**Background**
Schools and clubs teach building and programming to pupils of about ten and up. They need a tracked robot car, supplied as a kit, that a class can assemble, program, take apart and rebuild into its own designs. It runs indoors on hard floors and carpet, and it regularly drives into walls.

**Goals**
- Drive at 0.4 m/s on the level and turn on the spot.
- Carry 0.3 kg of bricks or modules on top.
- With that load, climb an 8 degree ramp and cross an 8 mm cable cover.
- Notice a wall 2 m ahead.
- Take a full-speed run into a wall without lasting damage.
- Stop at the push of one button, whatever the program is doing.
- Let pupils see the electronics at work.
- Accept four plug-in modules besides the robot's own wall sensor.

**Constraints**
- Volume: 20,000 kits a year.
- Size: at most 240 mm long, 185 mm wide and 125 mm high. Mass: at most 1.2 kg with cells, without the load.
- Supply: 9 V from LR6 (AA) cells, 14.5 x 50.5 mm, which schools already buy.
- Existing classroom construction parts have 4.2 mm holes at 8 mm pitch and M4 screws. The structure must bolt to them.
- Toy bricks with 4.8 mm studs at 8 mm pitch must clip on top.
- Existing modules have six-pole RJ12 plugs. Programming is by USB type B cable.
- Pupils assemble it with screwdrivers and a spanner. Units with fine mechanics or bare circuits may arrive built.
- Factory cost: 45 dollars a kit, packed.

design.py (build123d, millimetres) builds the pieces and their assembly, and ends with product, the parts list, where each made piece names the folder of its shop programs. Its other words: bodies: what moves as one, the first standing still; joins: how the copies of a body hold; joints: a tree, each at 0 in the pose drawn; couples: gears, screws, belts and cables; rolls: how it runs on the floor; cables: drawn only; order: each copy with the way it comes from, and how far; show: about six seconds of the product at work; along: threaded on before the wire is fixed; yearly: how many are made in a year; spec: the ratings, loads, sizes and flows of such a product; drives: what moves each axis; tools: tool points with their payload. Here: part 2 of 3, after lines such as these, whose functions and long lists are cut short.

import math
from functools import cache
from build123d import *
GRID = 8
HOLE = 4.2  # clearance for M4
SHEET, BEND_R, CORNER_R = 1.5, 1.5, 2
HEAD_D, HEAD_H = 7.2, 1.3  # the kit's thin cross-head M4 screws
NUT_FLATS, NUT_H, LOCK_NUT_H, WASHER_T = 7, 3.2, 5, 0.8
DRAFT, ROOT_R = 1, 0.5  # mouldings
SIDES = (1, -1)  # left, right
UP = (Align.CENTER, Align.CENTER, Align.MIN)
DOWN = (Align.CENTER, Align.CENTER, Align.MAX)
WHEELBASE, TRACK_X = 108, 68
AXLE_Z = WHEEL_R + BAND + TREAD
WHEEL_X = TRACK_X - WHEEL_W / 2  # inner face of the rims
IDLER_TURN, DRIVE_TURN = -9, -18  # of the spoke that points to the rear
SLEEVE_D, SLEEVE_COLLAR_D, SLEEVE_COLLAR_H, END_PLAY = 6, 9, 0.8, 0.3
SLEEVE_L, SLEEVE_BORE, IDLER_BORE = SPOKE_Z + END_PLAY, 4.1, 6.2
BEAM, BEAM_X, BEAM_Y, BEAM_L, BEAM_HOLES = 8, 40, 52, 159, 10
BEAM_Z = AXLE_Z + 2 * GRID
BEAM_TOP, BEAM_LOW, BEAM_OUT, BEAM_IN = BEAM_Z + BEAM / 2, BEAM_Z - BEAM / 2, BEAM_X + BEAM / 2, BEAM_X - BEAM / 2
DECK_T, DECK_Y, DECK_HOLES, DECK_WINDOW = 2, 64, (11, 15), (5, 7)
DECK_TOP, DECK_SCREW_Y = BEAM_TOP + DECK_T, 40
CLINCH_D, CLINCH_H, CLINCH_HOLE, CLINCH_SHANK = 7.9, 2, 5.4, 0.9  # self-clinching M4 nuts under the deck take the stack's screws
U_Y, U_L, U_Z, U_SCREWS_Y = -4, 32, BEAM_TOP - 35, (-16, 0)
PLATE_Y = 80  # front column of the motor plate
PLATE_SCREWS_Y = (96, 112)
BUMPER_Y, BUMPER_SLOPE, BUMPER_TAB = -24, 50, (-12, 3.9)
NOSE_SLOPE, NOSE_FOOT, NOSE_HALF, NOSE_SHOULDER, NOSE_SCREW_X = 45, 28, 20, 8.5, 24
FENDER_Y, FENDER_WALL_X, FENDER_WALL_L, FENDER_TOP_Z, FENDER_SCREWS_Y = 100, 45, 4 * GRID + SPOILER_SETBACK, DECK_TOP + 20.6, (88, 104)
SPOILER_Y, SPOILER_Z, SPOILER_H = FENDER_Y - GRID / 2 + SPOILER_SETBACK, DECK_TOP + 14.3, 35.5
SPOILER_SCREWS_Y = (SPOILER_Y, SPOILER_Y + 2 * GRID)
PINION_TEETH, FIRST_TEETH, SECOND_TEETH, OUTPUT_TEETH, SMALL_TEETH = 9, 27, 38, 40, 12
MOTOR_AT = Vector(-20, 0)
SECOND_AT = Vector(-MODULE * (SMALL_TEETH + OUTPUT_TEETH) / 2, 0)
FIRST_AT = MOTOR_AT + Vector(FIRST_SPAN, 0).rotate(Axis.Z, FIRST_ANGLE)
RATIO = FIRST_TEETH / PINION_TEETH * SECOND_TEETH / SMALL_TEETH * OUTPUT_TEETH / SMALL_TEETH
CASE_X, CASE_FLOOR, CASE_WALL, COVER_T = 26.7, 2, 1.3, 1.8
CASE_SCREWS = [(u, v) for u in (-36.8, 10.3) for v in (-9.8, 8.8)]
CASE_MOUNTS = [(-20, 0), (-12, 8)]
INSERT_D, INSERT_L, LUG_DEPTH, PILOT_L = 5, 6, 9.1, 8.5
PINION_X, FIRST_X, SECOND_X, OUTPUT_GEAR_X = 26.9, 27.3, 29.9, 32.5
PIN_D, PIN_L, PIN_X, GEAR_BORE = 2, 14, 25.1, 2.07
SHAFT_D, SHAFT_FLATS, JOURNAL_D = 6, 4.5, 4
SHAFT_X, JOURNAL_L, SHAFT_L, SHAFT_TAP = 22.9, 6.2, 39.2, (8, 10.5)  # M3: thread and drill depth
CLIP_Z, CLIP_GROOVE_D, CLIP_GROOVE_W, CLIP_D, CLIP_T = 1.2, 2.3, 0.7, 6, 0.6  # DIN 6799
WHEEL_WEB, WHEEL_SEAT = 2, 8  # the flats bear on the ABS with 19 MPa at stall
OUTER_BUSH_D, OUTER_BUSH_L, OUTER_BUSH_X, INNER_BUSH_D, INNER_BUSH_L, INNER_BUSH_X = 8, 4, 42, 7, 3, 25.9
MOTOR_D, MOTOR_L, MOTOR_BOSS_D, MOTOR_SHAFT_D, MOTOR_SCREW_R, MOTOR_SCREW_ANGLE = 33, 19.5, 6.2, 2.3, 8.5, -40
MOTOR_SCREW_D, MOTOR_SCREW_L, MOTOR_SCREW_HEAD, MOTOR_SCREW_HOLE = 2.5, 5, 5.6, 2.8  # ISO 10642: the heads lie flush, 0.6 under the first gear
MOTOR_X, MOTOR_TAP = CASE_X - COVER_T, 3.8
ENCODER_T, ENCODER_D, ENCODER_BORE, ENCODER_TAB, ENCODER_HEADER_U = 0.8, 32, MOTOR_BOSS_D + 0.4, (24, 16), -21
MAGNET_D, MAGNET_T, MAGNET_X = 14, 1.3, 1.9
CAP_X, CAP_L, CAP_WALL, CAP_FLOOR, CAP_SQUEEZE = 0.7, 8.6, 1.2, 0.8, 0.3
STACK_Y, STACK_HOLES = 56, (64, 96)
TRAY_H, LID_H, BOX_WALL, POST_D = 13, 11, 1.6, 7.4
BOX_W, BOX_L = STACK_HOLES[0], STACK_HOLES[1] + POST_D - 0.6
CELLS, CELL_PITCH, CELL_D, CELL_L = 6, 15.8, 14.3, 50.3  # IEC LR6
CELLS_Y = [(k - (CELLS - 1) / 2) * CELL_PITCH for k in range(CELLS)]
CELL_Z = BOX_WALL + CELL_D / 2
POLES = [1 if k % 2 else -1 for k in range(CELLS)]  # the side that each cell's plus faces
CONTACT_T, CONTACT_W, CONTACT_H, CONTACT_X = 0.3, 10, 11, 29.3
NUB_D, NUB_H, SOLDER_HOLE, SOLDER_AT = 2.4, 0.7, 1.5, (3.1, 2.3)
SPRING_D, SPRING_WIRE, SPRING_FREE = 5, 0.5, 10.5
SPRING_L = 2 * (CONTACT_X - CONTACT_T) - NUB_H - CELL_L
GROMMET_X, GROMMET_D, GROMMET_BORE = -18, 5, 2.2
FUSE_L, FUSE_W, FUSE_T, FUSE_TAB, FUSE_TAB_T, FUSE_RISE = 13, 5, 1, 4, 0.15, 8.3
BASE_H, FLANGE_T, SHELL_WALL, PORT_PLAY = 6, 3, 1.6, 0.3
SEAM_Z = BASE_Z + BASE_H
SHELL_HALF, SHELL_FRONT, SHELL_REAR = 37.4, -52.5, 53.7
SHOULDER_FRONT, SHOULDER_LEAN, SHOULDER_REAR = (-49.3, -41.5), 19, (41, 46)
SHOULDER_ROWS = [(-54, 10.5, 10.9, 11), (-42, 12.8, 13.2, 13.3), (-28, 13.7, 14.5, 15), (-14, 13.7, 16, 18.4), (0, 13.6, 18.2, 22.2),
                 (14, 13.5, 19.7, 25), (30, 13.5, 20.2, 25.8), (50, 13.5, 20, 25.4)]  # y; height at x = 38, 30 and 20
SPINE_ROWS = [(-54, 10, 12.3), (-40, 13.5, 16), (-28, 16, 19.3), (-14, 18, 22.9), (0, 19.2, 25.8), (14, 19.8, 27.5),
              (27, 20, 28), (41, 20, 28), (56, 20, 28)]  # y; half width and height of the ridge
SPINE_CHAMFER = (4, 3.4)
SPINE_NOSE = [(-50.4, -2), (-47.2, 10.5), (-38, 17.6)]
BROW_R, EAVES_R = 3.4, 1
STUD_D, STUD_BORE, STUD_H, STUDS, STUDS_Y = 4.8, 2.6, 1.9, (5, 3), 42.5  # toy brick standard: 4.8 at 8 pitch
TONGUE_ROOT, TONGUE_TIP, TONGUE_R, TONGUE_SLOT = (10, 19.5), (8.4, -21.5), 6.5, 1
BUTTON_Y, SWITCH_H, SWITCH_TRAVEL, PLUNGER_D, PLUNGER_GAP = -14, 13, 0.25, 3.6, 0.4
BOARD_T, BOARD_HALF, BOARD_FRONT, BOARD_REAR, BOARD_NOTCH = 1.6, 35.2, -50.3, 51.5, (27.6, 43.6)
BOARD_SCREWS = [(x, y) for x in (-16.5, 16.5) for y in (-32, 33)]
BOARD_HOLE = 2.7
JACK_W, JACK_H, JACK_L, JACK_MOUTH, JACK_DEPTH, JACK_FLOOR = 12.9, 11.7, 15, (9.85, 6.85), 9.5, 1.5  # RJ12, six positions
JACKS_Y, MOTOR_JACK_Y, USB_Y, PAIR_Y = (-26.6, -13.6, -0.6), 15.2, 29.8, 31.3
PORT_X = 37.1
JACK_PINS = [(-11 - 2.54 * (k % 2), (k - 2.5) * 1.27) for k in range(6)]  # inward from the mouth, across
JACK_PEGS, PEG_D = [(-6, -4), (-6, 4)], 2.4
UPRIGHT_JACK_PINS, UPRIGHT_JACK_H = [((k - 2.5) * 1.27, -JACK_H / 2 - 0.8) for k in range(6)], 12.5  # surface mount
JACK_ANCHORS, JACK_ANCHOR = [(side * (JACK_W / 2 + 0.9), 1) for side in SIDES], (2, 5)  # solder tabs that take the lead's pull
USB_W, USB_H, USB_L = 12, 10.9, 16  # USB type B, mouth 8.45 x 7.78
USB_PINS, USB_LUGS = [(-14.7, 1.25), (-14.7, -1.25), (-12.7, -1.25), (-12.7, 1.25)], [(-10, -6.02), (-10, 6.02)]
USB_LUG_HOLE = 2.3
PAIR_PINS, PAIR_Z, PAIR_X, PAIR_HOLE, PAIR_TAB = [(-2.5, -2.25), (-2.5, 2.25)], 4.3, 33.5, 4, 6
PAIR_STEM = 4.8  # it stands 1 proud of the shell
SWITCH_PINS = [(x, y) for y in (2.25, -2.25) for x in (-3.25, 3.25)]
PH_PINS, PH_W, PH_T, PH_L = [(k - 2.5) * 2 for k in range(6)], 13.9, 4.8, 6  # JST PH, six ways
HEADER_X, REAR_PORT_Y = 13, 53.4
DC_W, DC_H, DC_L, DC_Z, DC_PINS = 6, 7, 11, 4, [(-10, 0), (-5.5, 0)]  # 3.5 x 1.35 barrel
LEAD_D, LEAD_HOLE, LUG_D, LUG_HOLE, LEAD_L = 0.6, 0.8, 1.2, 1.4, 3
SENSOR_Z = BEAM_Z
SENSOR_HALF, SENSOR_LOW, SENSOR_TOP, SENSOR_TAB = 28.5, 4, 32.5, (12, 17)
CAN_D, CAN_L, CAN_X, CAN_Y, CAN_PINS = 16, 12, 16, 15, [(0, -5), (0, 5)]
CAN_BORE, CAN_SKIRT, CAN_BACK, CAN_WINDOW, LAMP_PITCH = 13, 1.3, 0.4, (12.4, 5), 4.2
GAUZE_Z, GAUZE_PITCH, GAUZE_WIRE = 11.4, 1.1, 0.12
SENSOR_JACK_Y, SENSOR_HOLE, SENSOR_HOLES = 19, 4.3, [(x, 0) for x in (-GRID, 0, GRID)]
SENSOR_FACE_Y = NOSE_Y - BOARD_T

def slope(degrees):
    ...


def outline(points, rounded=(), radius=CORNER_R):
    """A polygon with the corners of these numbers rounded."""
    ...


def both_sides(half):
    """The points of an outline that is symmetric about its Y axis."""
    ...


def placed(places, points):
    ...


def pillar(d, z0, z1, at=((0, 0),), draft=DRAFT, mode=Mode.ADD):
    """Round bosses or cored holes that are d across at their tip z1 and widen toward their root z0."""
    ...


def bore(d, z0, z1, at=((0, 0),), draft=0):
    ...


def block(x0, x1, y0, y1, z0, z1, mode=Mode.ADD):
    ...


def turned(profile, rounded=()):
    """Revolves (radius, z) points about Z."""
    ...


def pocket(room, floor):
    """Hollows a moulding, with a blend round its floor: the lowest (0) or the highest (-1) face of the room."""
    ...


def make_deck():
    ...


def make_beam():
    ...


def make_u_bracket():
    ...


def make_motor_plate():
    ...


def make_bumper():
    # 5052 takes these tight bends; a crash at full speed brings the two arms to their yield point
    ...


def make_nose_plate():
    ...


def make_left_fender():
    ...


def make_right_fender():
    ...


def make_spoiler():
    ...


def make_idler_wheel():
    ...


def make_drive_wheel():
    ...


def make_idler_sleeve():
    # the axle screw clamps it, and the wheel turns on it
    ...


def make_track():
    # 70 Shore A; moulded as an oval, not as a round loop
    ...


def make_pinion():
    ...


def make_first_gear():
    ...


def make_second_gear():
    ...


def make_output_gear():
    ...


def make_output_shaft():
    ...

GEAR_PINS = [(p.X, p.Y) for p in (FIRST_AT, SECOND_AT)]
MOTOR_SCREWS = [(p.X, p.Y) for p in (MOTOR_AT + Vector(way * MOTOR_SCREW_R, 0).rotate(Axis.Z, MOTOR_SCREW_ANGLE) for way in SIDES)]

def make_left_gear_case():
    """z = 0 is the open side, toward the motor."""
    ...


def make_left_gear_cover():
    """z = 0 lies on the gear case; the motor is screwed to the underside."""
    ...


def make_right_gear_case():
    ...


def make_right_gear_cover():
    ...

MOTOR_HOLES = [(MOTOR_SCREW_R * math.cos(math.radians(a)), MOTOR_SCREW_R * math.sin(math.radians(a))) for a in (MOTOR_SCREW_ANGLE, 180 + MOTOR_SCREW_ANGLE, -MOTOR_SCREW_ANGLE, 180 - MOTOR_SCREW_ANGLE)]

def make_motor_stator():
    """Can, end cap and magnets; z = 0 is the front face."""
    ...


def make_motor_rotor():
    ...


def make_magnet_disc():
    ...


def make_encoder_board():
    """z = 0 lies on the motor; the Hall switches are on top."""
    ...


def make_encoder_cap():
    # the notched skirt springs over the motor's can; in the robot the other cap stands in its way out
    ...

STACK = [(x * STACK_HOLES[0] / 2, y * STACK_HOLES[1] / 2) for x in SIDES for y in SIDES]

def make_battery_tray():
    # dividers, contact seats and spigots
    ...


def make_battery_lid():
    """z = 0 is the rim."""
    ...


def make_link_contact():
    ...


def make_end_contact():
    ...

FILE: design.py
def make_cell_fuse():
    """A strap fuse, in the coordinates of the end contact; one tab is folded down onto the contact, and the red lead starts at the other."""
    half = FUSE_TAB / 2
    with BuildPart() as fuse:
        block(-half, half, NUB_D / 2 + NUB_H + 0.1, FUSE_RISE, 0, FUSE_TAB_T)
        block(-half, FUSE_L + FUSE_TAB + half + 1, FUSE_RISE - half, FUSE_RISE + half, 0, FUSE_TAB_T)
        block(half + 1, half + 1 + FUSE_L, FUSE_RISE - FUSE_W / 2, FUSE_RISE + FUSE_W / 2, 0, FUSE_T)
    return fuse.part


def make_cell_spring():
    with BuildPart() as spring:
        Cylinder(SPRING_D / 2, SPRING_L, align=UP)
        bore(SPRING_D - 2 * SPRING_WIRE, 0, SPRING_L)
    return spring.part


def make_cell():
    with BuildPart() as cell:
        Cylinder(CELL_D / 2, CELL_L - 1.2, align=UP)
        chamfer(cell.edges().filter_by(GeomType.CIRCLE), 0.4)
        pillar(5.1, 0, CELL_L, draft=0)
    return cell.part


def make_grommet():
    r = GROMMET_BORE / 2  # it squeezes the two cores
    with BuildPart() as grommet:
        turned([(r, -BOX_WALL - 1.1), (3.5, -BOX_WALL - 1.1), (3.5, -BOX_WALL - 0.1), (GROMMET_D / 2, -BOX_WALL - 0.1), (GROMMET_D / 2, 0.05), (3.5, 0.05), (3.5, 1), (2.6, 1), (1.9, 4), (r, 4)])
    return grommet.part


# ================================================================ controller
def shell_outline(inset=0.0):
    return Pos(0, (SHELL_FRONT + SHELL_REAR) / 2) * outline(both_sides([(SHELL_HALF - inset, way * ((SHELL_REAR - SHELL_FRONT) / 2 - inset)) for way in (-1, 1)]), range(4), 3 - inset)


@cache
def shoulders(wall):
    """The hood over the jacks, or with a wall, the room under it."""
    def plan(z):
        half, lean = SHELL_HALF - 0.1 - wall - z * slope(0.6), z * slope(SHOULDER_LEAN) + 1.1 * wall
        nose, corner, (side, rear) = SHOULDER_FRONT[0] + lean, SHOULDER_FRONT[1] + lean - 0.4 * wall, (y - wall - z * slope(4) for y in SHOULDER_REAR)
        back = Wire.make_polygon([(half, corner), (half, side), (18, rear), (-18, rear), (-half, side), (-half, corner)], close=False)
        return Pos(0, 0, z) * Wire([*back.edges(), Edge.make_three_point_arc((-half, corner), (0, nose), (half, corner))])

    def arch(y, side, middle, crown):
        rise = crown - side
        half = [(38, side - wall * math.hypot(1, rise / 16)), (30, middle - wall * math.hypot(1, rise / 16)), (20, crown - wall * math.hypot(1, rise / 30)), (7, crown + rise / 14 - wall)]
        points = [(x, y, z) for x, z in both_sides(half)]
        under = Wire.make_polygon([points[0], (38, y, -3), (-38, y, -3), points[-1]], close=False)
        return Wire([*under.edges(), Edge.make_spline(points, parameters=[38 - p[0] for p in points])])

    with BuildPart() as hood:
        add(Solid.make_loft([plan(-1 if wall else 1), plan(30)], ruled=True))
        add(Solid.make_loft([arch(*row) for row in SHOULDER_ROWS]), mode=Mode.INTERSECT)
        brow = [e for e in hood.edges() if e.bounding_box().max.Y < -35 and e.bounding_box().min.Z > 8]
        fillet(brow, BROW_R - wall)
        if not wall:
            fillet([e for e in hood.edges() if e.bounding_box().min.Z > 8 and abs(e.center().X) > SHELL_HALF - 1], EAVES_R)
    return hood.part


@cache
def spine(wall):
    """The bevelled ridge that carries button and studs, or with a wall, the room under it."""
    def section(y, half, top):
        half, top, (out, down) = half - 0.4 * wall, top - wall, SPINE_CHAMFER
        edge = (half + out - 0.6 * wall, top - down + 0.5 * wall)
        return Wire.make_polygon([(x, y, z) for x, z in both_sides([(edge[0] + 0.6, -3), edge, (half, top)])])

    rear, low = SHELL_REAR - 0.1 - wall, -1 if wall else 1
    (y0, z0), brow, crest = ((y + 0.9 * wall, z - 0.5 * wall) for y, z in SPINE_NOSE)
    foot = y0 + (brow[0] - y0) * (low - z0) / (brow[1] - z0)
    with BuildPart() as ridge:
        add(Solid.make_loft([section(*row) for row in SPINE_ROWS]))
        side = outline([(foot, low), brow, crest, (crest[0], 32), (rear - 32 * slope(0.6), 32), (rear, low)], (1,), 6 - wall)
        extrude(Plane.YZ * side, 30, both=True, mode=Mode.INTERSECT)
    return ridge.part


def port_notches():
    """Openings in the shell's rim, as solids that run out through its walls."""
    def notch(plane, middle, wide, high, start):
        shape = outline([(middle + x, z) for x, z in both_sides([(wide / 2 + PORT_PLAY + high * slope(DRAFT), -1), (wide / 2 + PORT_PLAY, high + PORT_PLAY)])])
        return Solid.extrude(plane.offset(start) * shape, plane.z_dir * 30)

    left, right, rear = Plane.YZ, Plane((0, 0, 0), (0, -1, 0), (-1, 0, 0)), Plane((0, 0, 0), (-1, 0, 0), (0, 1, 0))
    row = JACKS_Y[-1] - JACKS_Y[0] + JACK_W
    notches = [notch(plane, way * y, wide, JACK_H, 33) for plane, way in ((left, 1), (right, -1)) for y, wide in ((JACKS_Y[1], row), (MOTOR_JACK_Y, JACK_W))]
    notches += [notch(left, USB_Y, USB_W, USB_H, 33), notch(rear, 0, DC_W, DC_H, 50)]
    notches += [notch(right, -PAIR_Y, PAIR_TAB, PAIR_Z - PORT_PLAY, 33) + Solid.make_cylinder(PAIR_HOLE / 2, 30, PAIR_AXIS)]
    return notches + [notch(rear, way * HEADER_X, PH_W, PH_T, 50) for way in SIDES]


PAIR_AXIS = Plane((-33, PAIR_Y, PAIR_Z), z_dir=(-1, 0, 0))
SPINE_TOP = SPINE_ROWS[-1][2]


def make_controller_shell():
    (root_x, root_y), (tip_x, tip_y) = TONGUE_ROOT, TONGUE_TIP
    with BuildPart() as shell:
        extrude(shell_outline(), FLANGE_T)
        add(shoulders(0))
        add(spine(0))
        add(shoulders(SHELL_WALL), mode=Mode.SUBTRACT)
        add(spine(SHELL_WALL), mode=Mode.SUBTRACT)
        add(port_notches(), mode=Mode.SUBTRACT)
        with BuildSketch(Plane.XY.offset(14)):  # the slot round the tongue that bends down onto the power switch
            for grow, mode in ((TONGUE_SLOT / 2, Mode.ADD), (-TONGUE_SLOT / 2, Mode.SUBTRACT)):
                add(outline(both_sides([(tip_x + grow, tip_y - grow), (root_x + grow, root_y)]), (0, 3), TONGUE_R + grow), mode=mode)
        extrude(amount=SPINE_TOP, mode=Mode.SUBTRACT)
        with BuildPart():  # screw bosses and the button's plunger hang from the roof
            pillar(4.2, SPINE_TOP, 0, BOARD_SCREWS, 0.5)
            pillar(PLUNGER_D, SPINE_TOP, SWITCH_H + PLUNGER_GAP, [(0, BUTTON_Y)])
            add(shoulders(SHELL_WALL / 2) + spine(SHELL_WALL / 2), mode=Mode.INTERSECT)
        bore(1.7, 0, 8.5, BOARD_SCREWS, 0.5)
        with Locations((0, STUDS_Y, SPINE_TOP - 0.3)), GridLocations(GRID, GRID, *STUDS):
            Cylinder(STUD_D / 2, STUD_H + 0.3, align=UP)
        with Locations((0, STUDS_Y, SPINE_TOP + 0.1)), GridLocations(GRID, GRID, *STUDS):
            Cylinder(STUD_BORE / 2, STUD_H, align=UP, mode=Mode.SUBTRACT)
        bore(HOLE + 0.1, 0, FLANGE_T, STACK)
        bore(POST_D - 1.2, 0, 1, STACK)
    return shell.part


def make_controller_base():
    """z = 0 is the seam."""
    floor = SHELL_WALL - BASE_H
    with BuildPart() as base:
        extrude(shell_outline(), -BASE_H, taper=DRAFT)
        pocket(extrude(shell_outline(1.8), floor, taper=DRAFT, mode=Mode.PRIVATE).solid(), 0)
        with BuildSketch():  # a tab closes the notch under the pairing button
            with Locations((1 - SHELL_HALF, PAIR_Y)):
                Rectangle(1.6, PAIR_TAB + 0.1)
        extrude(amount=PAIR_Z - 0.1, taper=DRAFT)
        add(Solid.make_cylinder(PAIR_HOLE / 2, 30, PAIR_AXIS), mode=Mode.SUBTRACT)
        pillar(POST_D, floor, 0, STACK)
        with BuildSketch():  # webs from the posts into the corners
            with Locations([(math.copysign(SHELL_HALF - 3.3, x), SHELL_FRONT + 3.3 if y < 0 else SHELL_REAR - 3.3) for x, y in STACK]):
                RectangleRounded(5, 5, 1.5)
        extrude(amount=floor)
        pillar(POST_D - 1.4, 0, 0.8, STACK)
        pillar(7, floor, -BOARD_T, BOARD_SCREWS)
        pillar(2.4, floor, -BOARD_T, [(0, BUTTON_Y), (0, 39.5)] + [(x * 33, y) for x in SIDES for y in (-37, 7.4, 40.5)])
        bore(HOLE + 0.1, -BASE_H, 0.8, STACK, 0.5)
        bore(4.6, -BASE_H, -2 * BOARD_T, BOARD_SCREWS, DRAFT)
        bore(2.5, -BASE_H, 0, BOARD_SCREWS)
    return base.part


def port(x, y, turn):
    """Where a socket stands on the controller board: its mouth faces its own +X."""
    return Pos(x, y) * Rot(0, 0, turn)


JACK_PLACES = [port(side * PORT_X, y, 90 - 90 * side) for side in SIDES for y in JACKS_Y]
MOTOR_JACK_PLACES = [port(side * PORT_X, MOTOR_JACK_Y, 90 - 90 * side) for side in SIDES]
HEADER_PLACES = [port(side * HEADER_X, REAR_PORT_Y, 90) for side in SIDES]
USB_PLACE, DC_PLACE, PAIR_PLACE, SWITCH_PLACE = port(PORT_X, USB_Y, 0), port(0, REAR_PORT_Y, 90), port(-PAIR_X, PAIR_Y, 180), port(0, BUTTON_Y, 0)
HEADER_PINS = [(-PH_L - 0.9, v) for v in PH_PINS]


def make_controller_board():
    notch_x, notch_y = BOARD_NOTCH
    jacks = JACK_PLACES + MOTOR_JACK_PLACES
    with BuildPart() as board:
        half = [(notch_x, BOARD_FRONT), (notch_x, -notch_y), (BOARD_HALF, -notch_y), (BOARD_HALF, notch_y), (notch_x, notch_y), (notch_x, BOARD_REAR)]
        extrude(outline(both_sides(half), range(12), 1), BOARD_T)
        with BuildSketch():
            for d, points in ((BOARD_HOLE, BOARD_SCREWS), (PEG_D + 0.1, placed(jacks, JACK_PEGS)),
                              (USB_LUG_HOLE, placed([USB_PLACE], USB_LUGS)), (LUG_HOLE, placed([DC_PLACE], DC_PINS)),
                              (LEAD_HOLE, placed(jacks, JACK_PINS) + placed([USB_PLACE], USB_PINS) + placed(HEADER_PLACES, HEADER_PINS)
                               + placed([PAIR_PLACE], PAIR_PINS) + placed([SWITCH_PLACE], SWITCH_PINS))):
                with Locations(points):
                    Circle(d / 2)
        extrude(amount=BOARD_T, mode=Mode.SUBTRACT)
    return board.part


def make_sensor_board():
    """The cans stand on the underside, the chips and the jack on top."""
    half = [(SENSOR_TAB[0], -GRID / 2), (SENSOR_TAB[1], SENSOR_LOW), (SENSOR_HALF, SENSOR_LOW), (SENSOR_HALF, SENSOR_TOP)]
    with BuildPart() as board:
        extrude(outline(both_sides(half), range(8), 3), BOARD_T)
        bore(SENSOR_HOLE, 0, BOARD_T, SENSOR_HOLES)
        bore(LUG_HOLE, 0, BOARD_T, placed([Pos(x * CAN_X, CAN_Y) for x in SIDES], CAN_PINS))
    return board.part


# ================================================================ bought sockets, plugs and switches
def jack_mouth():
    """The RJ12 cavity with its stepped latch way; the mouth is x = 0, the floor z = 0."""
    wide, high = JACK_MOUTH
    with BuildPart(mode=Mode.PRIVATE) as mouth:
        block(-JACK_DEPTH, 0, -wide / 2, wide / 2, 0, high)
        block(-JACK_DEPTH, 0, -3.1, 3.1, high, high + 1.3)
        block(-JACK_DEPTH, 0, -2.05, 2.05, high, high + 2.6)
        block(-JACK_DEPTH, -1.2, -3.1, 3.1, high, high + 2.6)
    return mouth.part


def make_jack():
    with BuildPart() as jack:
        block(-JACK_L, 0, -JACK_W / 2, JACK_W / 2, 0, JACK_H)
        add(Pos(0, 0, JACK_FLOOR) * jack_mouth(), mode=Mode.SUBTRACT)
        for _, y in JACK_PINS:  # the comb that guides its contact springs
            block(-3, 0, y - 0.3, y + 0.3, JACK_FLOOR - 0.9, JACK_FLOOR, Mode.SUBTRACT)
        pillar(LEAD_D, 0, -LEAD_L, JACK_PINS, 0)
        pillar(PEG_D, 0, -LEAD_L, JACK_PEGS, 0)
    return jack.part


UPRIGHT_MOUTH = Plane((0, JACK_FLOOR - JACK_H / 2, UPRIGHT_JACK_H), (0, 0, 1), (0, 1, 0)).location


def make_upright_jack():
    with BuildPart() as jack:
        Box(JACK_W, JACK_H, UPRIGHT_JACK_H, align=UP)
        add(UPRIGHT_MOUTH * jack_mouth(), mode=Mode.SUBTRACT)
        with Locations(UPRIGHT_JACK_PINS):
            Box(0.5, 2, 0.3, align=UP)
        with Locations(JACK_ANCHORS):
            Box(*JACK_ANCHOR, 0.3, align=UP)
    return jack.part


PLUG_OUT, PLUG_WIRE_Z = 4.5, 3.3


def make_modular_plug():
    """RJ12, in the coordinates of the cavity; the latch's shoulders stand behind the jack's lip."""
    high, nose = 6.7, -JACK_DEPTH
    with BuildPart() as plug:
        block(nose, PLUG_OUT, -4.83, 4.83, 0, high)
        block(PLUG_OUT - 4, PLUG_OUT, -3, 3, PLUG_WIRE_Z - 1.5, PLUG_WIRE_Z + 1.5, Mode.SUBTRACT)
        extrude(Plane.XZ * outline([(nose + 0.3, high), (nose + 1.5, high), (nose + 1.5, high + 0.3), (-1.25, high + 1.4), (-1.25, high + 2), (nose + 0.3, high + 0.8)]), 2.95, both=True)
        extrude(Plane.XZ * outline([(-1.3, high + 1.4), (PLUG_OUT, high + 2.2), (PLUG_OUT, high + 2.8), (-1.3, high + 2)]), 1.6, both=True)
    return plug.part


def make_usb_socket():
    with BuildPart() as socket:
        block(-USB_L, 0, -USB_W / 2, USB_W / 2, 0, USB_H)
        extrude(Plane.YZ * outline(both_sides([(4.22, 1.5), (4.22, 7.8), (2.8, 9.28)])), -9, mode=Mode.SUBTRACT)
        block(-9, -0.6, -2.8, 2.8, 3.7, 6.9)
        pillar(LEAD_D, 0, -LEAD_L, USB_PINS, 0)
        with Locations([(x, y - math.copysign(0.25, y)) for x, y in USB_LUGS]):
            Box(1.8, 0.4, LEAD_L, align=DOWN)
    return socket.part


def ph_shroud():
    """JST PH: the mouth is x = 0, with a key way on top."""
    with BuildPart(mode=Mode.PRIVATE) as shroud:
        block(-PH_L, 0, -PH_W / 2, PH_W / 2, 0, PH_T)
        block(-PH_L + 1.2, 0, 0.6 - PH_W / 2, PH_W / 2 - 0.6, 0.6, PH_T - 0.6, Mode.SUBTRACT)
        block(-PH_L + 1.2, 0, -3, 3, PH_T - 0.6, PH_T, Mode.SUBTRACT)
        for v in PH_PINS:
            add(Solid.make_cylinder(LEAD_D / 2, PH_L - 1, Plane((-PH_L, v, PH_T / 2), z_dir=(1, 0, 0))))
    return shroud.part


def make_side_header():
    with BuildPart() as header:
        add(ph_shroud())
        block(-PH_L - 1.6, -PH_L, -PH_W / 2, PH_W / 2, 0, PH_T / 2 + 0.6)
        pillar(LEAD_D, 0, -LEAD_L, HEADER_PINS, 0)
    return header.part


UPRIGHT_PH = Plane((PH_T / 2, 0, PH_L), (0, 0, 1), (-1, 0, 0)).location


def make_upright_header():
    with BuildPart() as header:
        add(UPRIGHT_PH * ph_shroud())
        pillar(LEAD_D, 0, -2, [(0, v) for v in PH_PINS], 0)
    return header.part


PH_OUT = 2


def make_motor_plug():
    with BuildPart() as plug:
        block(-PH_L + 1.2, 0, 0.65 - PH_W / 2, PH_W / 2 - 0.65, 0.65, PH_T - 0.65)
        block(-PH_L + 1.5, 0, -2.9, 2.9, PH_T - 0.65, PH_T)
        block(0, PH_OUT, -PH_W / 2, PH_W / 2, 0.2, PH_T)
        for v in PH_PINS:
            add(Solid.make_cylinder(LEAD_D / 2 - 0.01, PH_L - 0.5, Plane((-PH_L, v, PH_T / 2), z_dir=(1, 0, 0))), mode=Mode.SUBTRACT)
    return plug.part


def make_supply_socket():
    axis = Plane((0, 0, DC_Z), z_dir=(-1, 0, 0))
    with BuildPart() as socket:
        block(-DC_L, 0, -DC_W / 2, DC_W / 2, 0, DC_H)
        add(Solid.make_cylinder(1.74, 8, axis), mode=Mode.SUBTRACT)
        add(Solid.make_cylinder(0.65, 8, axis.offset(1)))
        pillar(LUG_D, 0, -LEAD_L, DC_PINS, 0)
    return socket.part


DC_ELBOW, DC_TAIL = 7, 11


def make_supply_plug():
    """Angled barrel plug; the lead leaves downward."""
    axis = Plane((0, 0, DC_Z), z_dir=(1, 0, 0))
    with BuildPart() as plug:
        add(Solid.make_cylinder(1.75, 9.5, axis.offset(-8)))
        add(Solid.make_cylinder(0.68, 7.5, axis.offset(-8)), mode=Mode.SUBTRACT)
        add(Solid.make_cylinder(3.5, 9.5, axis.offset(1.2)))
        pillar(4, DC_Z, DC_Z - DC_TAIL, [(DC_ELBOW, 0)], 6)
    return plug.part


def make_power_switch():
    with BuildPart() as switch:
        Box(6, 6, 3.6, align=UP)
        bore(3.6, 3.6 - SWITCH_TRAVEL - 0.5, 3.6)
        pillar(LEAD_D, 2, -LEAD_L, SWITCH_PINS, 0)
    return switch.part


def make_switch_stem():
    with BuildPart() as stem:
        pillar(3, 3.1, SWITCH_H, draft=1.4)
    return stem.part


def make_pairing_switch():
    with BuildPart() as switch:
        block(-3.6, 0, -3.6, 3.6, 0, PAIR_Z + 3)
        add(Solid.make_cylinder(1.7, PAIR_STEM, Plane((0, 0, PAIR_Z), z_dir=(1, 0, 0))))
        pillar(LEAD_D, 0, -LEAD_L, PAIR_PINS, 0)
    return switch.part


def make_transducer():
    # the can stands on a skirt round three lamps, which shine in through the window in its back
    r, back = CAN_D / 2, CAN_SKIRT + CAN_BACK
    with BuildPart() as can:
        turned([(r - 0.6, 0), (r, 0), (r, CAN_L - 0.6), (r - 0.6, CAN_L), (CAN_BORE / 2, CAN_L), (CAN_BORE / 2, back), (0, back), (0, CAN_SKIRT), (r - 0.6, CAN_SKIRT)])
        with BuildSketch():
            SlotOverall(*CAN_WINDOW)
        extrude(amount=back, mode=Mode.SUBTRACT)
        pillar(LUG_D, CAN_SKIRT, -LEAD_L, CAN_PINS, 0)
    return can.part


def make_transducer_cone():
    """The translucent cup that carries piezo disc and cone, and spreads the lamps' light round them."""
    r, back = CAN_BORE / 2, CAN_SKIRT + CAN_BACK
    with BuildPart() as cone:
        turned([(0, back), (r, back), (r, GAUZE_Z), (r - 0.4, GAUZE_Z), (r - 0.8, back + 1.5), (1.5, back + 1.5), (1.5, 7), (4.5, 7), (4.5, 7.6), (1, 7.6), (3.6, 10.4), (3.3, 10.6), (0, 8.6)])
    return cone.part


def make_transducer_gauze():
    r, wires = CAN_BORE / 2, int(CAN_BORE / GAUZE_PITCH)
    with BuildPart() as gauze:
        with BuildSketch(Plane.XY.offset(GAUZE_Z)):
            for turn in (-45, 45):
                with Locations(Rot(0, 0, turn)), GridLocations(GAUZE_PITCH, 0, wires, 1):
                    Rectangle(GAUZE_WIRE, CAN_BORE)
            Circle(r - 0.1, mode=Mode.INTERSECT)
        extrude(amount=GAUZE_WIRE)
        add(make_ring(CAN_BORE, CAN_BORE - 0.5, GAUZE_WIRE, GAUZE_Z))
    return gauze.part


# ================================================================ fasteners
def screw(d, length, head_d, head_h, point=0.0):
    """A cross-head screw; z = 0 is the face that bears on the work."""
    tip = [(0, -length), (0.2, -length), (d / 2, point - length)] if point else [(0, -length), (0.38 * d, -length), (d / 2, 0.12 * d - length)]
    with BuildPart() as part:
        turned([*tip, (d / 2, 0), (head_d / 2, 0), (head_d / 2, head_h), (0, head_h)])
        fillet(part.edges().group_by(Axis.Z)[-1], 0.55 * head_h)
        recess = outline([(-0.5 * d, head_h + 0.1), (-0.12 * d, head_h - 0.5 * d), (0.12 * d, head_h - 0.5 * d), (0.5 * d, head_h + 0.1)])
        for plane in (Plane.XZ, Plane.YZ):
            extrude(plane * recess, 0.11 * d, both=True, mode=Mode.SUBTRACT)
    return part.part


def make_kit_screw(length):
    return screw(4, length, HEAD_D, HEAD_H)


def make_nut(locking=False):
    with BuildPart() as nut:
        with BuildSketch():
            RegularPolygon(NUT_FLATS / 2, 6, major_radius=False)
        extrude(amount=NUT_H)
        revolve(Plane.XZ * outline([(0, 0), (3.5, 0), (4.1, 0.45), (4.1, NUT_H - 0.45), (3.5, NUT_H), (0, NUT_H)]), Axis.Z, mode=Mode.INTERSECT)
        if locking:
            pillar(5.6, NUT_H, LOCK_NUT_H, draft=15)
        bore(4, 0, LOCK_NUT_H)
    return nut.part


def make_motor_screw():
    """Countersunk; z = 0 is the top of its head."""
    r, head = MOTOR_SCREW_D / 2, MOTOR_SCREW_HEAD / 2
    with BuildPart() as part:
        turned([(0, -MOTOR_SCREW_L), (r - 0.25, -MOTOR_SCREW_L), (r, 0.25 - MOTOR_SCREW_L), (r, r - head), (head, 0), (0, 0)])
        with BuildSketch():
            RegularPolygon(0.75, 6, major_radius=False)
        extrude(amount=-1.1, mode=Mode.SUBTRACT)
    return part.part


def make_clinch_nut():
    with BuildPart() as nut:
        Cylinder(CLINCH_D / 2, CLINCH_H, align=UP)
        Cylinder(CLINCH_HOLE / 2, CLINCH_SHANK, align=DOWN)
        bore(4, -CLINCH_SHANK, CLINCH_H)
    return nut.part


def make_ring(outer, inner, length, z=0):
    with BuildPart() as ring:
        pillar(outer, z, z + length, draft=0)
        bore(inner, z, z + length)
    return ring.part


def make_shaft_clip():
    with BuildPart() as clip:
        add(make_ring(CLIP_D, CLIP_GROOVE_D, CLIP_T))
        extrude(outline([(0, -0.97), (-1.2, -0.97), (-CLIP_D / 2, -1.3), (-CLIP_D / 2, 1.3), (-1.2, 0.97), (0, 0.97)]), CLIP_T, mode=Mode.SUBTRACT)
    return clip.part


def make_gear_pin():
    with BuildPart() as pin:
        Cylinder(PIN_D / 2, PIN_L, align=UP)
        chamfer(pin.edges().filter_by(GeomType.CIRCLE), 0.2)
    return pin.part


# ================================================================ places
def outward(side, x, y, z, turn=0):
    """On that side of the robot, with Z pointing outward and X to the rear."""
    return Plane((side * x, y, z), (0, 1, 0), (side, 0, 0)).location * Rot(0, 0, side * turn)


def in_gearbox(side, x, at=(0, 0), turn=0):
    u, v = tuple(at)[:2]
    return outward(side, x, WHEELBASE + u, AXLE_Z + v, turn)


def meshing(turn, teeth, at, other_teeth, other_at):
    """The angle at which the other gear meshes with one that stands at turn."""
    line = math.degrees(math.atan2(other_at.Y - at.Y, other_at.X - at.X))
    return line + 180 + 180 / other_teeth - (turn - line) * teeth / other_teeth


SECOND_TURN = meshing(DRIVE_TURN, OUTPUT_TEETH, Vector(0, 0), SMALL_TEETH, SECOND_AT)
FIRST_TURN = meshing(SECOND_TURN, SECOND_TEETH, SECOND_AT, SMALL_TEETH, FIRST_AT)
PINION_TURN = meshing(FIRST_TURN, FIRST_TEETH, FIRST_AT, PINION_TEETH, MOTOR_AT)
FLIP = Rot(180, 0, 0)
CONTROLLER = Pos(0, STACK_Y, SEAM_Z)
BOX = Pos(0, STACK_Y, DECK_TOP + TRAY_H)
SENSOR = Plane((0, SENSOR_FACE_Y, SENSOR_Z), (-1, 0, 0), (0, 1, 0)).location
SENSOR_JACK = SENSOR * Pos(0, SENSOR_JACK_Y, BOARD_T)
CANS = [SENSOR * Pos(side * CAN_X, CAN_Y) * FLIP for side in SIDES]
ENCODERS = [in_gearbox(side, MOTOR_X - MOTOR_L, MOTOR_AT) for side in SIDES]
ENCODER_HEADERS = [place * Pos(ENCODER_HEADER_U, 0) for place in ENCODERS]
SLEEVE_X = WHEEL_X - END_PLAY / 2
AXLE_HEAD_X = SLEEVE_X + SLEEVE_L + SLEEVE_COLLAR_H
PLATE_OUT = BEAM_OUT + SHEET
CELL_HEIGHT = DECK_TOP + CELL_Z


def in_box(side, x, y):
    """At the cells' height, with Z pointing inward and Y up."""
    return Plane((side * x, STACK_Y + y, CELL_HEIGHT), (0, -side, 0), (-side, 0, 0)).location

if __name__ == "__main__":
    beam, motor_plate, idler_wheel, drive_wheel, sleeve, track = make_beam(), make_motor_plate(), make_idler_wheel(), make_drive_wheel(), make_idler_sleeve(), make_track()
    pinion, first_gear, second_gear, output_gear, shaft = make_pinion(), make_first_gear(), make_second_gear(), make_output_gear(), make_output_shaft()
    stator, rotor, magnet, encoder_board, cap = make_motor_stator(), make_motor_rotor(), make_magnet_disc(), make_encoder_board(), make_encoder_cap()
    pin, outer_bush, inner_bush = make_gear_pin(), make_ring(OUTER_BUSH_D, SHAFT_D, OUTER_BUSH_L), make_ring(INNER_BUSH_D, JOURNAL_D, INNER_BUSH_L)
    clip, washer, clinch_nut = make_shaft_clip(), make_ring(9, 4.3, WASHER_T), make_clinch_nut()
    insert, link, end, spring, cell = make_ring(INSERT_D, 4, INSERT_L, -INSERT_L), make_link_contact(), make_end_contact(), make_cell_spring(), make_cell()
    jack, modular_plug, side_header, upright_header, motor_plug = make_jack(), make_modular_plug(), make_side_header(), make_upright_header(), make_motor_plug()
    can, cone, gauze, nut, lock_nut = make_transducer(), make_transducer_cone(), make_transducer_gauze(), make_nut(), make_nut(locking=True)
    m4x9, m4x15, m4x20, m4x42 = (make_kit_screw(length) for length in (9, 15, 20, 42))
    wheel_screw, motor_screw, tapping_screw = screw(3, 8, 5.6, 2.4), make_motor_screw(), screw(2.2, 9.5, 4.2, 1.8, 1.8)
    under = FLIP * Rot(0, 0, 30)
    assembly = Compound(children=[
        Pos(0, DECK_Y, BEAM_TOP) * make_deck(),  # Deck-1
        *[Pos(s * BEAM_X, BEAM_Y, BEAM_Z) * beam for s in SIDES],  # Beam
        Pos(0, U_Y, U_Z) * make_u_bracket(),  # U bracket-1
        *[outward(1, s * (BEAM_OUT + SHEET / 2), PLATE_Y, BEAM_Z) * motor_plate for s in SIDES],  # Motor plate
        Pos(0, BUMPER_Y, BEAM_TOP) * make_bumper(),  # Bumper-1
        Pos(0, 0, U_Z + SHEET) * make_nose_plate(),  # Nose plate-1
        Pos(BEAM_X, FENDER_Y, DECK_TOP) * make_left_fender(),  # Left fender-1
        Pos(-BEAM_X, FENDER_Y, DECK_TOP) * make_right_fender(),  # Right fender-1
        Pos(0, SPOILER_Y, SPOILER_Z) * make_spoiler(),  # Spoiler-1
        *[outward(s, WHEEL_X, 0, AXLE_Z, IDLER_TURN) * idler_wheel for s in SIDES],  # Idler wheel
        *[outward(s, SLEEVE_X, 0, AXLE_Z) * sleeve for s in SIDES],  # Idler sleeve
        *[outward(s, AXLE_HEAD_X, 0, AXLE_Z) * m4x42 for s in SIDES],  # Axle screw
        *[outward(s, SLEEVE_X - WASHER_T, 0, AXLE_Z) * washer for s in SIDES],  # Thrust washer
        *[outward(s, SLEEVE_X - WASHER_T, 0, AXLE_Z) * FLIP * lock_nut for s in SIDES],  # Lock nut
        *[outward(s, x, 0, AXLE_Z) * nut for x in (PLATE_OUT, BEAM_OUT - NUT_H) for s in SIDES],  # Axle nut
        *[in_gearbox(s, WHEEL_X, turn=DRIVE_TURN) * drive_wheel for s in SIDES],  # Drive wheel
        *[in_gearbox(s, SHAFT_X + SHAFT_L + WHEEL_WEB) * wheel_screw for s in SIDES],  # Wheel screw
        *[outward(1, s * TRACK_X, WHEELBASE / 2, AXLE_Z) * track for s in SIDES],  # Track
        in_gearbox(1, CASE_X) * make_left_gear_case(),  # Left gear case-1
        in_gearbox(-1, CASE_X) * make_right_gear_case(),  # Right gear case-1
        in_gearbox(1, CASE_X) * make_left_gear_cover(),  # Left gear cover-1
        in_gearbox(-1, CASE_X) * make_right_gear_cover(),  # Right gear cover-1
        *[in_gearbox(s, BEAM_OUT, at) * insert for s in SIDES for at in CASE_MOUNTS],  # Side insert
        *[Pos(s * BEAM_X, y, BEAM_LOW) * insert for s in SIDES for y in FENDER_SCREWS_Y],  # Top insert
        *[in_gearbox(s, PIN_X, at) * pin for s in SIDES for at in GEAR_PINS],  # Gear pin
        *[in_gearbox(s, OUTER_BUSH_X) * outer_bush for s in SIDES],  # Outer bush
        *[in_gearbox(s, INNER_BUSH_X) * inner_bush for s in SIDES],  # Inner bush
        *[in_gearbox(s, SHAFT_X, turn=DRIVE_TURN) * shaft for s in SIDES],  # Output shaft
        *[in_gearbox(s, SHAFT_X + CLIP_Z + CLIP_GROOVE_W - CLIP_T) * clip for s in SIDES],  # Shaft clip
        *[in_gearbox(s, OUTPUT_GEAR_X, turn=DRIVE_TURN) * output_gear for s in SIDES],  # Output gear
        *[in_gearbox(s, SECOND_X, SECOND_AT, SECOND_TURN) * second_gear for s in SIDES],  # Second gear
        *[in_gearbox(s, FIRST_X, FIRST_AT, FIRST_TURN) * first_gear for s in SIDES],  # First gear
        *[in_gearbox(s, PINION_X, MOTOR_AT, PINION_TURN) * pinion for s in SIDES],  # Pinion
        *[in_gearbox(s, MOTOR_X, MOTOR_AT) * stator for s in SIDES],  # Motor stator
        *[in_gearbox(s, MOTOR_X, MOTOR_AT) * rotor for s in SIDES],  # Motor rotor
        *[in_gearbox(s, CASE_X, at) * motor_screw for s in SIDES for at in MOTOR_SCREWS],  # Motor screw
        *[in_gearbox(s, MOTOR_X, at) * FLIP * tapping_screw for s in SIDES for at in CASE_SCREWS],  # Case screw
        *[place * FLIP * encoder_board for place in ENCODERS],  # Encoder board
        *[place * upright_header for place in ENCODER_HEADERS],  # Encoder header
        *[in_gearbox(s, MAGNET_X, MOTOR_AT) * magnet for s in SIDES],  # Magnet disc
        *[in_gearbox(s, CAP_X, MOTOR_AT) * cap for s in SIDES],  # Encoder cap
        BOX * make_battery_tray(),  # Battery tray-1
        BOX * make_battery_lid(),  # Battery lid-1
        *[in_box(-POLES[k], CONTACT_X, CELLS_Y[k] + CELL_PITCH / 2) * link for k in range(CELLS - 1)],  # Link contact
        *[in_box(-1, CONTACT_X, CELLS_Y[k]) * end for k in (0, -1)],  # End contact
        in_box(-1, CONTACT_X - CONTACT_T, CELLS_Y[0]) * make_cell_fuse(),  # Cell fuse-1
        *[in_box(-pole, CONTACT_X - CONTACT_T, y) * spring for pole, y in zip(POLES, CELLS_Y)],  # Cell spring
        *[in_box(-pole, CONTACT_X - CONTACT_T - SPRING_L, y) * cell for pole, y in zip(POLES, CELLS_Y)],  # Cell
        BOX * Pos(GROMMET_X, BOX_L / 2) * Rot(-90, 0, 0) * make_grommet(),  # Grommet-1
        CONTROLLER * make_controller_base(),  # Controller base-1
        CONTROLLER * make_controller_shell(),  # Controller shell-1
        CONTROLLER * Pos(0, 0, -BOARD_T) * make_controller_board(),  # Controller board-1
        *[CONTROLLER * Pos(x, y, -2 * BOARD_T) * FLIP * tapping_screw for x, y in BOARD_SCREWS],  # Shell screw
        *[CONTROLLER * place * jack for place in JACK_PLACES],  # Sensor port
        *[CONTROLLER * place * jack for place in MOTOR_JACK_PLACES],  # Motor port
        *[CONTROLLER * place * side_header for place in HEADER_PLACES],  # Motor header
        CONTROLLER * USB_PLACE * make_usb_socket(),  # USB socket-1
        CONTROLLER * DC_PLACE * make_supply_socket(),  # Supply socket-1
        CONTROLLER * SWITCH_PLACE * make_power_switch(),  # Power switch-1
        CONTROLLER * SWITCH_PLACE * make_switch_stem(),  # Switch stem-1
        CONTROLLER * PAIR_PLACE * make_pairing_switch(),  # Pairing switch-1
        SENSOR * make_sensor_board(),  # Sensor board-1
        SENSOR_JACK * make_upright_jack(),  # Sensor jack-1
        *[place * can for place in CANS],  # Transducer
        *[place * cone for place in CANS],  # Transducer cone
        *[place * gauze for place in CANS],  # Transducer gauze
        *[place * modular_plug for place in (SENSOR_JACK * UPRIGHT_MOUTH, CONTROLLER * JACK_PLACES[1] * Pos(0, 0, JACK_FLOOR))],  # Modular plug
        *[place * motor_plug for place in [h * UPRIGHT_PH for h in ENCODER_HEADERS] + [CONTROLLER * h for h in HEADER_PLACES]],  # Motor plug
        CONTROLLER * DC_PLACE * make_supply_plug(),  # Supply plug-1
        *[Pos(s * BEAM_X, DECK_SCREW_Y, DECK_TOP) * m4x15 for s in SIDES],  # Deck screw
        *[Pos(s * BEAM_X, DECK_SCREW_Y, BEAM_LOW) * under * nut for s in SIDES],  # Deck nut
        *[outward(s, PLATE_OUT, y, BEAM_Z) * m4x15 for s in SIDES for y in U_SCREWS_Y],  # Bracket screw
        *[outward(s, BEAM_IN, y, BEAM_Z) * FLIP * nut for s in SIDES for y in U_SCREWS_Y],  # Bracket nut
        *[outward(s, PLATE_OUT, y, BEAM_Z) * m4x15 for s in SIDES for y in PLATE_SCREWS_Y],  # Plate screw
        *[outward(s, BEAM_IN, y, BEAM_Z) * FLIP * nut for s in SIDES for y in PLATE_SCREWS_Y],  # Plate nut
        *[in_gearbox(s, PLATE_OUT, at) * m4x9 for s in SIDES for at in CASE_MOUNTS],  # Gearmotor screw
        *[Pos(s * BEAM_X, BUMPER_Y, BEAM_TOP + SHEET) * m4x15 for s in SIDES],  # Bumper screw
        *[Pos(s * BEAM_X, BUMPER_Y, BEAM_LOW) * under * nut for s in SIDES],  # Bumper nut
        *[Pos(s * NOSE_SCREW_X, 0, U_Z + 2 * SHEET) * m4x9 for s in SIDES],  # Nose screw
        *[Pos(s * NOSE_SCREW_X, 0, U_Z) * under * nut for s in SIDES],  # Nose nut
        *[SENSOR * Pos(s * GRID, 0) * FLIP * Rot(0, 0, 15 - 15 * s) * m4x9 for s in SIDES],  # Sensor screw
        *[SENSOR * Pos(s * GRID, 0, BOARD_T + SHEET) * nut for s in SIDES],  # Sensor nut
        *[Pos(s * BEAM_X, y, DECK_TOP + SHEET) * m4x20 for s in SIDES for y in FENDER_SCREWS_Y],  # Fender screw
        *[outward(s, FENDER_WALL_X + SHEET, y, SPOILER_Z) * m4x9 for s in SIDES for y in SPOILER_SCREWS_Y],  # Spoiler screw
        *[outward(s, FENDER_WALL_X - SHEET, y, SPOILER_Z) * FLIP * nut for s in SIDES for y in SPOILER_SCREWS_Y],  # Spoiler nut
        *[CONTROLLER * Pos(x, y, FLANGE_T) * m4x42 for x, y in STACK],  # Stack screw
        *[Pos(x, STACK_Y + y, BEAM_TOP) * FLIP * clinch_nut for x, y in STACK],  # Stack nut
    ])


# ================================================================ product
GREY_METAL, GREEN, SMOKE = "#8d8b90 anodised aluminium", "#58d046 anodised aluminium", "#40322a clear"
HANDS = ((1, "left", 1), (2, "right", -1))  # copy number, name, side
ABOVE, BELOW, AHEAD, BEHIND = (0, 0, 1), (0, 0, -1), (0, -1, 0), (0, 1, 0)


def made(folder, material, finish, **more):
    return {"folder": folder, "material": material, "finish": finish, **more}


def bought(name, material, finish, grams, **more):
    return {"bought": name, "material": material, "finish": finish, "grams": grams, **more}


def thread(d, pitch, start, end, male=False):
    return {"male": male, "d": d, "pitch": pitch, "from": start, "to": end}


def kit_screw(length):
    return bought(f"thin pan head screw, cross recess, M4x{length}", "cold-heading steel C10C", "nickel", round(0.35 + 0.08 * length, 1), threads=[thread(4, 0.7, (0, 0, 0), (0, 0, -length), True)])


def copies(name, first, last=None):
    return [f"{name}-{k}" for k in range(first, (last or first) + 1)]


def share(name, n, count):
    """The copies of a piece that belong to side n, which has count of them."""
    return copies(name, (n - 1) * count + 1, n * count)


def put(names, way=None, travel=30):
    return {"put": [names] if isinstance(names, str) else names, **({"from": way, "travel": travel} if way else {})}


def group(name, *steps):
    return {"group": name, "steps": steps}


def gearmotor_steps(n, hand, s):
    out, inward = (s, 0, 0), (-s, 0, 0)
    return group(
        f"{hand} gearmotor",
        put(f"{hand.title()} gear case-1"), put(share("Side insert", n, 2), out, 12), put(share("Top insert", n, 2), ABOVE, 12), put(f"Outer bush-{n}", out, 10),
        put(share("Gear pin", n, 2), inward, 20),
        group(f"{hand} output", put(f"Output shaft-{n}"), put(f"Output gear-{n}", inward, 15)), put(f"@{hand} output", inward, 45),
        put(f"Second gear-{n}", inward, 15), put(f"First gear-{n}", inward, 15),
        group(f"{hand} motor", put([f"Motor stator-{n}", f"Motor rotor-{n}"]), put(f"Pinion-{n}", out, 10),
              group(f"{hand} cover", put(f"{hand.title()} gear cover-1"), put(f"Inner bush-{n}", out, 10)), put(f"@{hand} cover", out, 15), put(share("Motor screw", n, 2), out, 10)),
        put(f"@{hand} motor", inward, 20), put(share("Case screw", n, 4), inward, 30), put(f"Shaft clip-{n}", BEHIND, 20),
        group(f"{hand} encoder", put(f"Encoder board-{n}"), put(f"Encoder header-{n}", out, 10)), put(f"@{hand} encoder", inward, 15),
        put(f"Magnet disc-{n}", inward, 10), put(f"Encoder cap-{n}", inward, 15), put(f"Motor plug-{n}", out, 8))


def idler_steps(n, hand, s):
    inward = (-s, 0, 0)
    return group(f"{hand} idler", put(f"Axle screw-{n}"), put(f"Idler sleeve-{n}", inward, 50), put(f"Idler wheel-{n}", inward, 50),
                 put(f"Thrust washer-{n}", inward, 30), put(f"Lock nut-{n}", inward, 30), put(f"Axle nut-{n}", inward, 25))


def each_side(*steps):
    """Steps that are given as (piece, count a side, outward or inward, travel), done on the left and then on the right."""
    return [put(share(name, n, count), (s * way, 0, 0), travel) for n, hand, s in HANDS for name, count, way, travel in steps]


def holder(k):
    """The contact that carries the spring of cell k."""
    return f"Link contact-{k + 1}" if k < CELLS - 1 else "End contact-2"


def contact_steps(k):
    return group(f"contact {k + 1}", put(holder(k)), put(f"Cell spring-{k + 1}", (POLES[k], 0, 0), 15)), put(f"@contact {k + 1}", ABOVE, 20)


ON_BOARD = [*copies("Sensor port", 1, 6), *copies("Motor port", 1, 2), *copies("Motor header", 1, 2), "USB socket-1", "Supply socket-1", "Power switch-1", "Pairing switch-1"]
ORDER = [
    *(group(f"{hand} beam", put(f"Beam-{n}"), put(f"Motor plate-{n}", (s, 0, 0), 20), put(share("Plate screw", n, 2), (s, 0, 0), 20), put(share("Plate nut", n, 2), (-s, 0, 0), 8))
      for n, hand, s in HANDS),
    group("nose", put("U bracket-1"), put("Nose plate-1", ABOVE, 50), put(copies("Nose screw", 1, 2), ABOVE), put(copies("Nose nut", 1, 2), BELOW, 15)),
    put("@nose"), put("@left beam", ABOVE), put("@right beam", ABOVE), *each_side(("Bracket screw", 2, 1, 20), ("Bracket nut", 2, -1, 8)),
    group("deck", put("Deck-1"), put(copies("Stack nut", 1, 4), BELOW, 10)), put("@deck", ABOVE), put(copies("Deck screw", 1, 2), ABOVE), put(copies("Deck nut", 1, 2), BELOW, 15),
    *(gearmotor_steps(*hand) for hand in HANDS), put("@left gearmotor", BELOW, 40), put("@right gearmotor", BELOW, 40), *each_side(("Gearmotor screw", 2, 1, 15)),
    *(idler_steps(*hand) for hand in HANDS),
    *(step for n, hand, s in HANDS for step in (put(f"@{hand} idler", (s, 0, 0), 30), put(f"Axle nut-{n + 2}", (-s, 0, 0), 14))),
    put("Bumper-1", (0, -1, 1), 60), put(copies("Bumper screw", 1, 2), ABOVE), put(copies("Bumper nut", 1, 2), BELOW, 8),
    put(["Left fender-1", "Right fender-1"], ABOVE), put(copies("Fender screw", 1, 4), ABOVE, 40),
    put("Spoiler-1", ABOVE, 40), *each_side(("Spoiler screw", 2, 1, 40), ("Spoiler nut", 2, -1, 15), ("Drive wheel", 1, 1, 40), ("Wheel screw", 1, 1, 30)),
    group("battery box", put("Battery tray-1"), *(step for k in range(CELLS) for step in contact_steps(k)),
          group("fused contact", put("End contact-1"), put("Cell fuse-1", (1, 0, 0), 10)), put("@fused contact", ABOVE, 20),
          put("Grommet-1", ABOVE), put(copies("Cell", 1, CELLS), ABOVE), put("Battery lid-1", ABOVE)),
    put("@battery box", ABOVE, 60),
    group("controller", put("Controller base-1"),
          group("board", put("Controller board-1"),
                *(put([name, "Switch stem-1"] if name == "Power switch-1" else name, ABOVE, 20) for name in ON_BOARD)),
          put("@board", ABOVE), {"put": ["Controller shell-1"], "from": ABOVE, "travel": 30}, put(copies("Shell screw", 1, 4), BELOW, 15)),
    put("@controller", ABOVE, 40), put(copies("Stack screw", 1, 4), ABOVE, 60),
    group("sensor", put("Sensor board-1"), put("Sensor jack-1", BEHIND), *(put([f"Transducer-{n}", f"Transducer cone-{n}", f"Transducer gauze-{n}"], AHEAD) for n in (1, 2))),
    put("@sensor", ABOVE, 50), put(copies("Sensor screw", 1, 2), AHEAD, 15), {"put": copies("Sensor nut", 1, 2), "path": [(0, 17, 0), (0, 0, 70)]},
    {"put": copies("Track", 1, 2), "in_place": "wound"},  # each closed loop is stretched over its wheels from the side
    put("Modular plug-1", BEHIND, 11), put("Modular plug-2", (1, 0, 0), 15), put(copies("Motor plug", 3, 4) + ["Supply plug-1"], BEHIND, 12),
]


def axle(name, side, at=Vector(0, 0), y=WHEELBASE, x=BEAM_IN - 5):
    return {"name": name, "type": "hinge", "on": "frame", "moves": name, "at": (side * x, y + at.X, AXLE_Z + at.Y), "axis": (1, 0, 0)}


def quarter_turn(start, way, to, radius=9):
    """The middle and the end of a bend in a lead."""
    start, way, to = Vector(start), Vector(way), Vector(to)
    return [["frame", tuple(start + (way * math.sin(a) + to * (1 - math.cos(a))) * radius), tuple(way * math.cos(a) + to * math.sin(a))] for a in (math.pi / 4, math.pi / 2)]


def motor_lead(s):
    head, out = tuple((ENCODER_HEADERS[(1 - s) // 2] * UPRIGHT_PH * Pos(PH_OUT, 0, PH_T / 2)).position), (s, 0, 0)
    up = quarter_turn(head, out, ABOVE)
    back = quarter_turn(up[-1][1], ABOVE, BEHIND)  # between motor and deck
    tail, plug = (s * 17, 121, back[-1][1][2]), (s * HEADER_X, STACK_Y + REAR_PORT_Y + PH_OUT, SEAM_Z + PH_T / 2)
    return {"d": 2.8, "finish": "black rubber", "through": [
        ["frame", head, out], *up, *back, ["frame", tail, BEHIND], *quarter_turn(tail, BEHIND, ABOVE, 11), ["frame", (s * 14, 127, 76), (0, -0.4, 1)], ["frame", plug, AHEAD]]}


def sensor_lead(shift):
    start = (SENSOR_JACK * UPRIGHT_MOUTH * Pos(PLUG_OUT, 0, PLUG_WIRE_Z)).position
    end = (CONTROLLER * JACK_PLACES[1] * Pos(PLUG_OUT, 0, JACK_FLOOR + PLUG_WIRE_Z)).position
    return {"d": 2.5, "finish": "#303236 rubber", "through": [
        ["frame", (start.X + shift, start.Y, start.Z), BEHIND], ["frame", (3.2 + shift / 2, -4.2 - shift / 2, 66 + 0.7 * shift), (1, 1, 0.3)],
        ["frame", (12, -1, 67.5 + shift), (1, 0.1, -0.05)], ["frame", (34, 0.5, 60.5 + shift), (1, 0.3, -0.3)],
        ["frame", (45 + shift, 15, 56), BEHIND], ["frame", (48.5, 28 + shift, 66), (0.2, 0.5, 1)], ["frame", (50.5, 38 + shift, 78.5), (0, 0.7, 1)],
        ["frame", (48, 41.5 + shift, 85), (-1, 0.4, 1)], ["frame", (end.X, end.Y + shift, end.Z), (-1, 0, 0)]]}


def battery_lead(k, shift):
    x, y, rim, rear = CONTACT_T + 0.6 - CONTACT_X, STACK_Y + CELLS_Y[k] + SOLDER_AT[0], DECK_TOP + TRAY_H, STACK_Y + BOX_L / 2
    over = rim + 7  # between cells and lid
    from_fuse = [["frame", (x + FUSE_TAB_T, y + FUSE_L + 1.5, CELL_HEIGHT + FUSE_RISE), BEHIND], ["frame", (x + 1, STACK_Y + 10, over), BEHIND], ["frame", (GROMMET_X + shift, rear - 17, over), BEHIND]]
    from_contact = [["frame", (x, y, CELL_HEIGHT + SOLDER_AT[1]), ABOVE], ["frame", (x, y, CELL_HEIGHT + 5.5), ABOVE], ["frame", (x + 1, y - 5.5, over), (0.3, -1, 0)], ["frame", (x + 6.5, y - 10, over), (1, 0, 0)], ["frame", (GROMMET_X + shift, y - 4.5, over), BEHIND]]
    return {"d": 1.2, "finish": "red rubber" if k == 0 else "black rubber", "through": [
        *(from_fuse if k == 0 else from_contact),
        ["frame", (GROMMET_X + shift, rear - 7.6, rim + 3.2), (0, 1, -1.3)], ["frame", (GROMMET_X + shift, rear - 2.5, rim), BEHIND], ["frame", (GROMMET_X + shift, rear + 4, rim), BEHIND],
        ["frame", (-8, rear + 12 - shift, rim - 1), (1, 0, 0)], ["frame", (shift, STACK_Y + REAR_PORT_Y + DC_ELBOW, SEAM_Z + DC_Z - DC_TAIL), ABOVE]]}


MOTOR_RPM, RATED_TORQUE, STALL_TORQUE = 5400, round(0.0045 * RATIO * 0.73, 2), round(0.017 * RATIO * 0.73, 2)
TRANSDUCER = "ultrasonic transducer 16 mm, 40 kHz, open type, for back lighting"
POWER_SWITCH = "tact switch 6 x 6 x 13, 2.5 N, 50 mA"
MOTOR = bought(f"520 brushed DC motor 9 V 3 W, {MOTOR_RPM} rpm, double shaft", "steel DC01", "zinc steel", 42)
product = {
    "name": "Tracked teaching robot",
    "yearly": 20000,
    "pieces": {
        "Deck": made("deck", "aluminium 5052-H32", GREY_METAL),
        "Beam": made("beam", "aluminium 6063-T6", GREY_METAL),
        "U bracket": made("u_bracket", "aluminium 5052-H32", GREY_METAL),
        "Motor plate": made("motor_plate", "aluminium 5052-H32", GREY_METAL),
        **{name: made(name.lower().replace(" ", "_"), "aluminium 5052-H32", GREEN) for name in ("Bumper", "Nose plate", "Left fender", "Right fender", "Spoiler")},
        "Idler wheel": made("idler_wheel", "ABS", "#5c5e65 plastic"),
        "Drive wheel": made("drive_wheel", "ABS", "#5c5e65 plastic"),
        "Idler sleeve": made("idler_sleeve", "brass C360", "nickel"),
        "Track": made("track", "rubber NR", "#38393c rubber"),
        **{f"{hand} gear {part}": made(f"{hand.lower()}_gear_{part}", "PA6-GF30", "#2c2d30 plastic") for hand in ("Left", "Right") for part in ("case", "cover")},
        "Output shaft": made("output_shaft", "free-cutting steel 11SMnPb30", "steel", threads=[thread(3, 0.5, (0, 0, SHAFT_L), (0, 0, SHAFT_L - SHAFT_TAP[0]))]),
        "Output gear": made("output_gear", "sintered steel", "steel"),
        "Second gear": made("second_gear", "zinc", "zinc"),
        "First gear": made("first_gear", "zinc", "zinc"),
        "Pinion": made("pinion", "brass C360", "brass"),
        "Encoder board": made("encoder_board", "FR4", "#1d5c34 plastic"),
        "Encoder cap": made("encoder_cap", "PP", "#2c2d30 plastic", flexible=True),
        "Battery tray": made("battery_tray", "ABS", "#3e4046 plastic"),
        "Battery lid": made("battery_lid", "ABS", "#3e4046 plastic"),
        "Link contact": made("link_contact", "brass C260", "nickel"),
        "End contact": made("end_contact", "brass C260", "nickel"),
        "Cell spring": made("cell_spring", "spring steel", "nickel"),
        "Controller base": made("controller_base", "PC", SMOKE),
        "Controller shell": made("controller_shell", "PC", SMOKE),
        "Controller board": made("controller_board", "FR4", "#17181b plastic"),
        "Sensor board": made("sensor_board", "FR4", "#17181b plastic"),
        "Motor stator": {**MOTOR, "threads": [thread(MOTOR_SCREW_D, 0.45, (x, y, 0), (x, y, -MOTOR_TAP)) for x, y in MOTOR_HOLES]},
        "Motor rotor": {**MOTOR, "finish": "copper", "grams": 16},
        "Magnet disc": bought("plastic-bonded encoder magnet 14 x 1.3, 22 poles", "ferrite", "black plastic", 0.8),
        "Gear pin": {"bought": f"ISO2338 {PIN_D}x{PIN_L}"},
        "Outer bush": bought("oiled sintered bush 6x8x4", "sintered bronze", "bronze", 0.6),
        "Inner bush": bought("oiled sintered bush 4x7x3", "sintered bronze", "bronze", 0.5),
        "Shaft clip": {"bought": f"DIN6799 {CLIP_GROOVE_D}"},
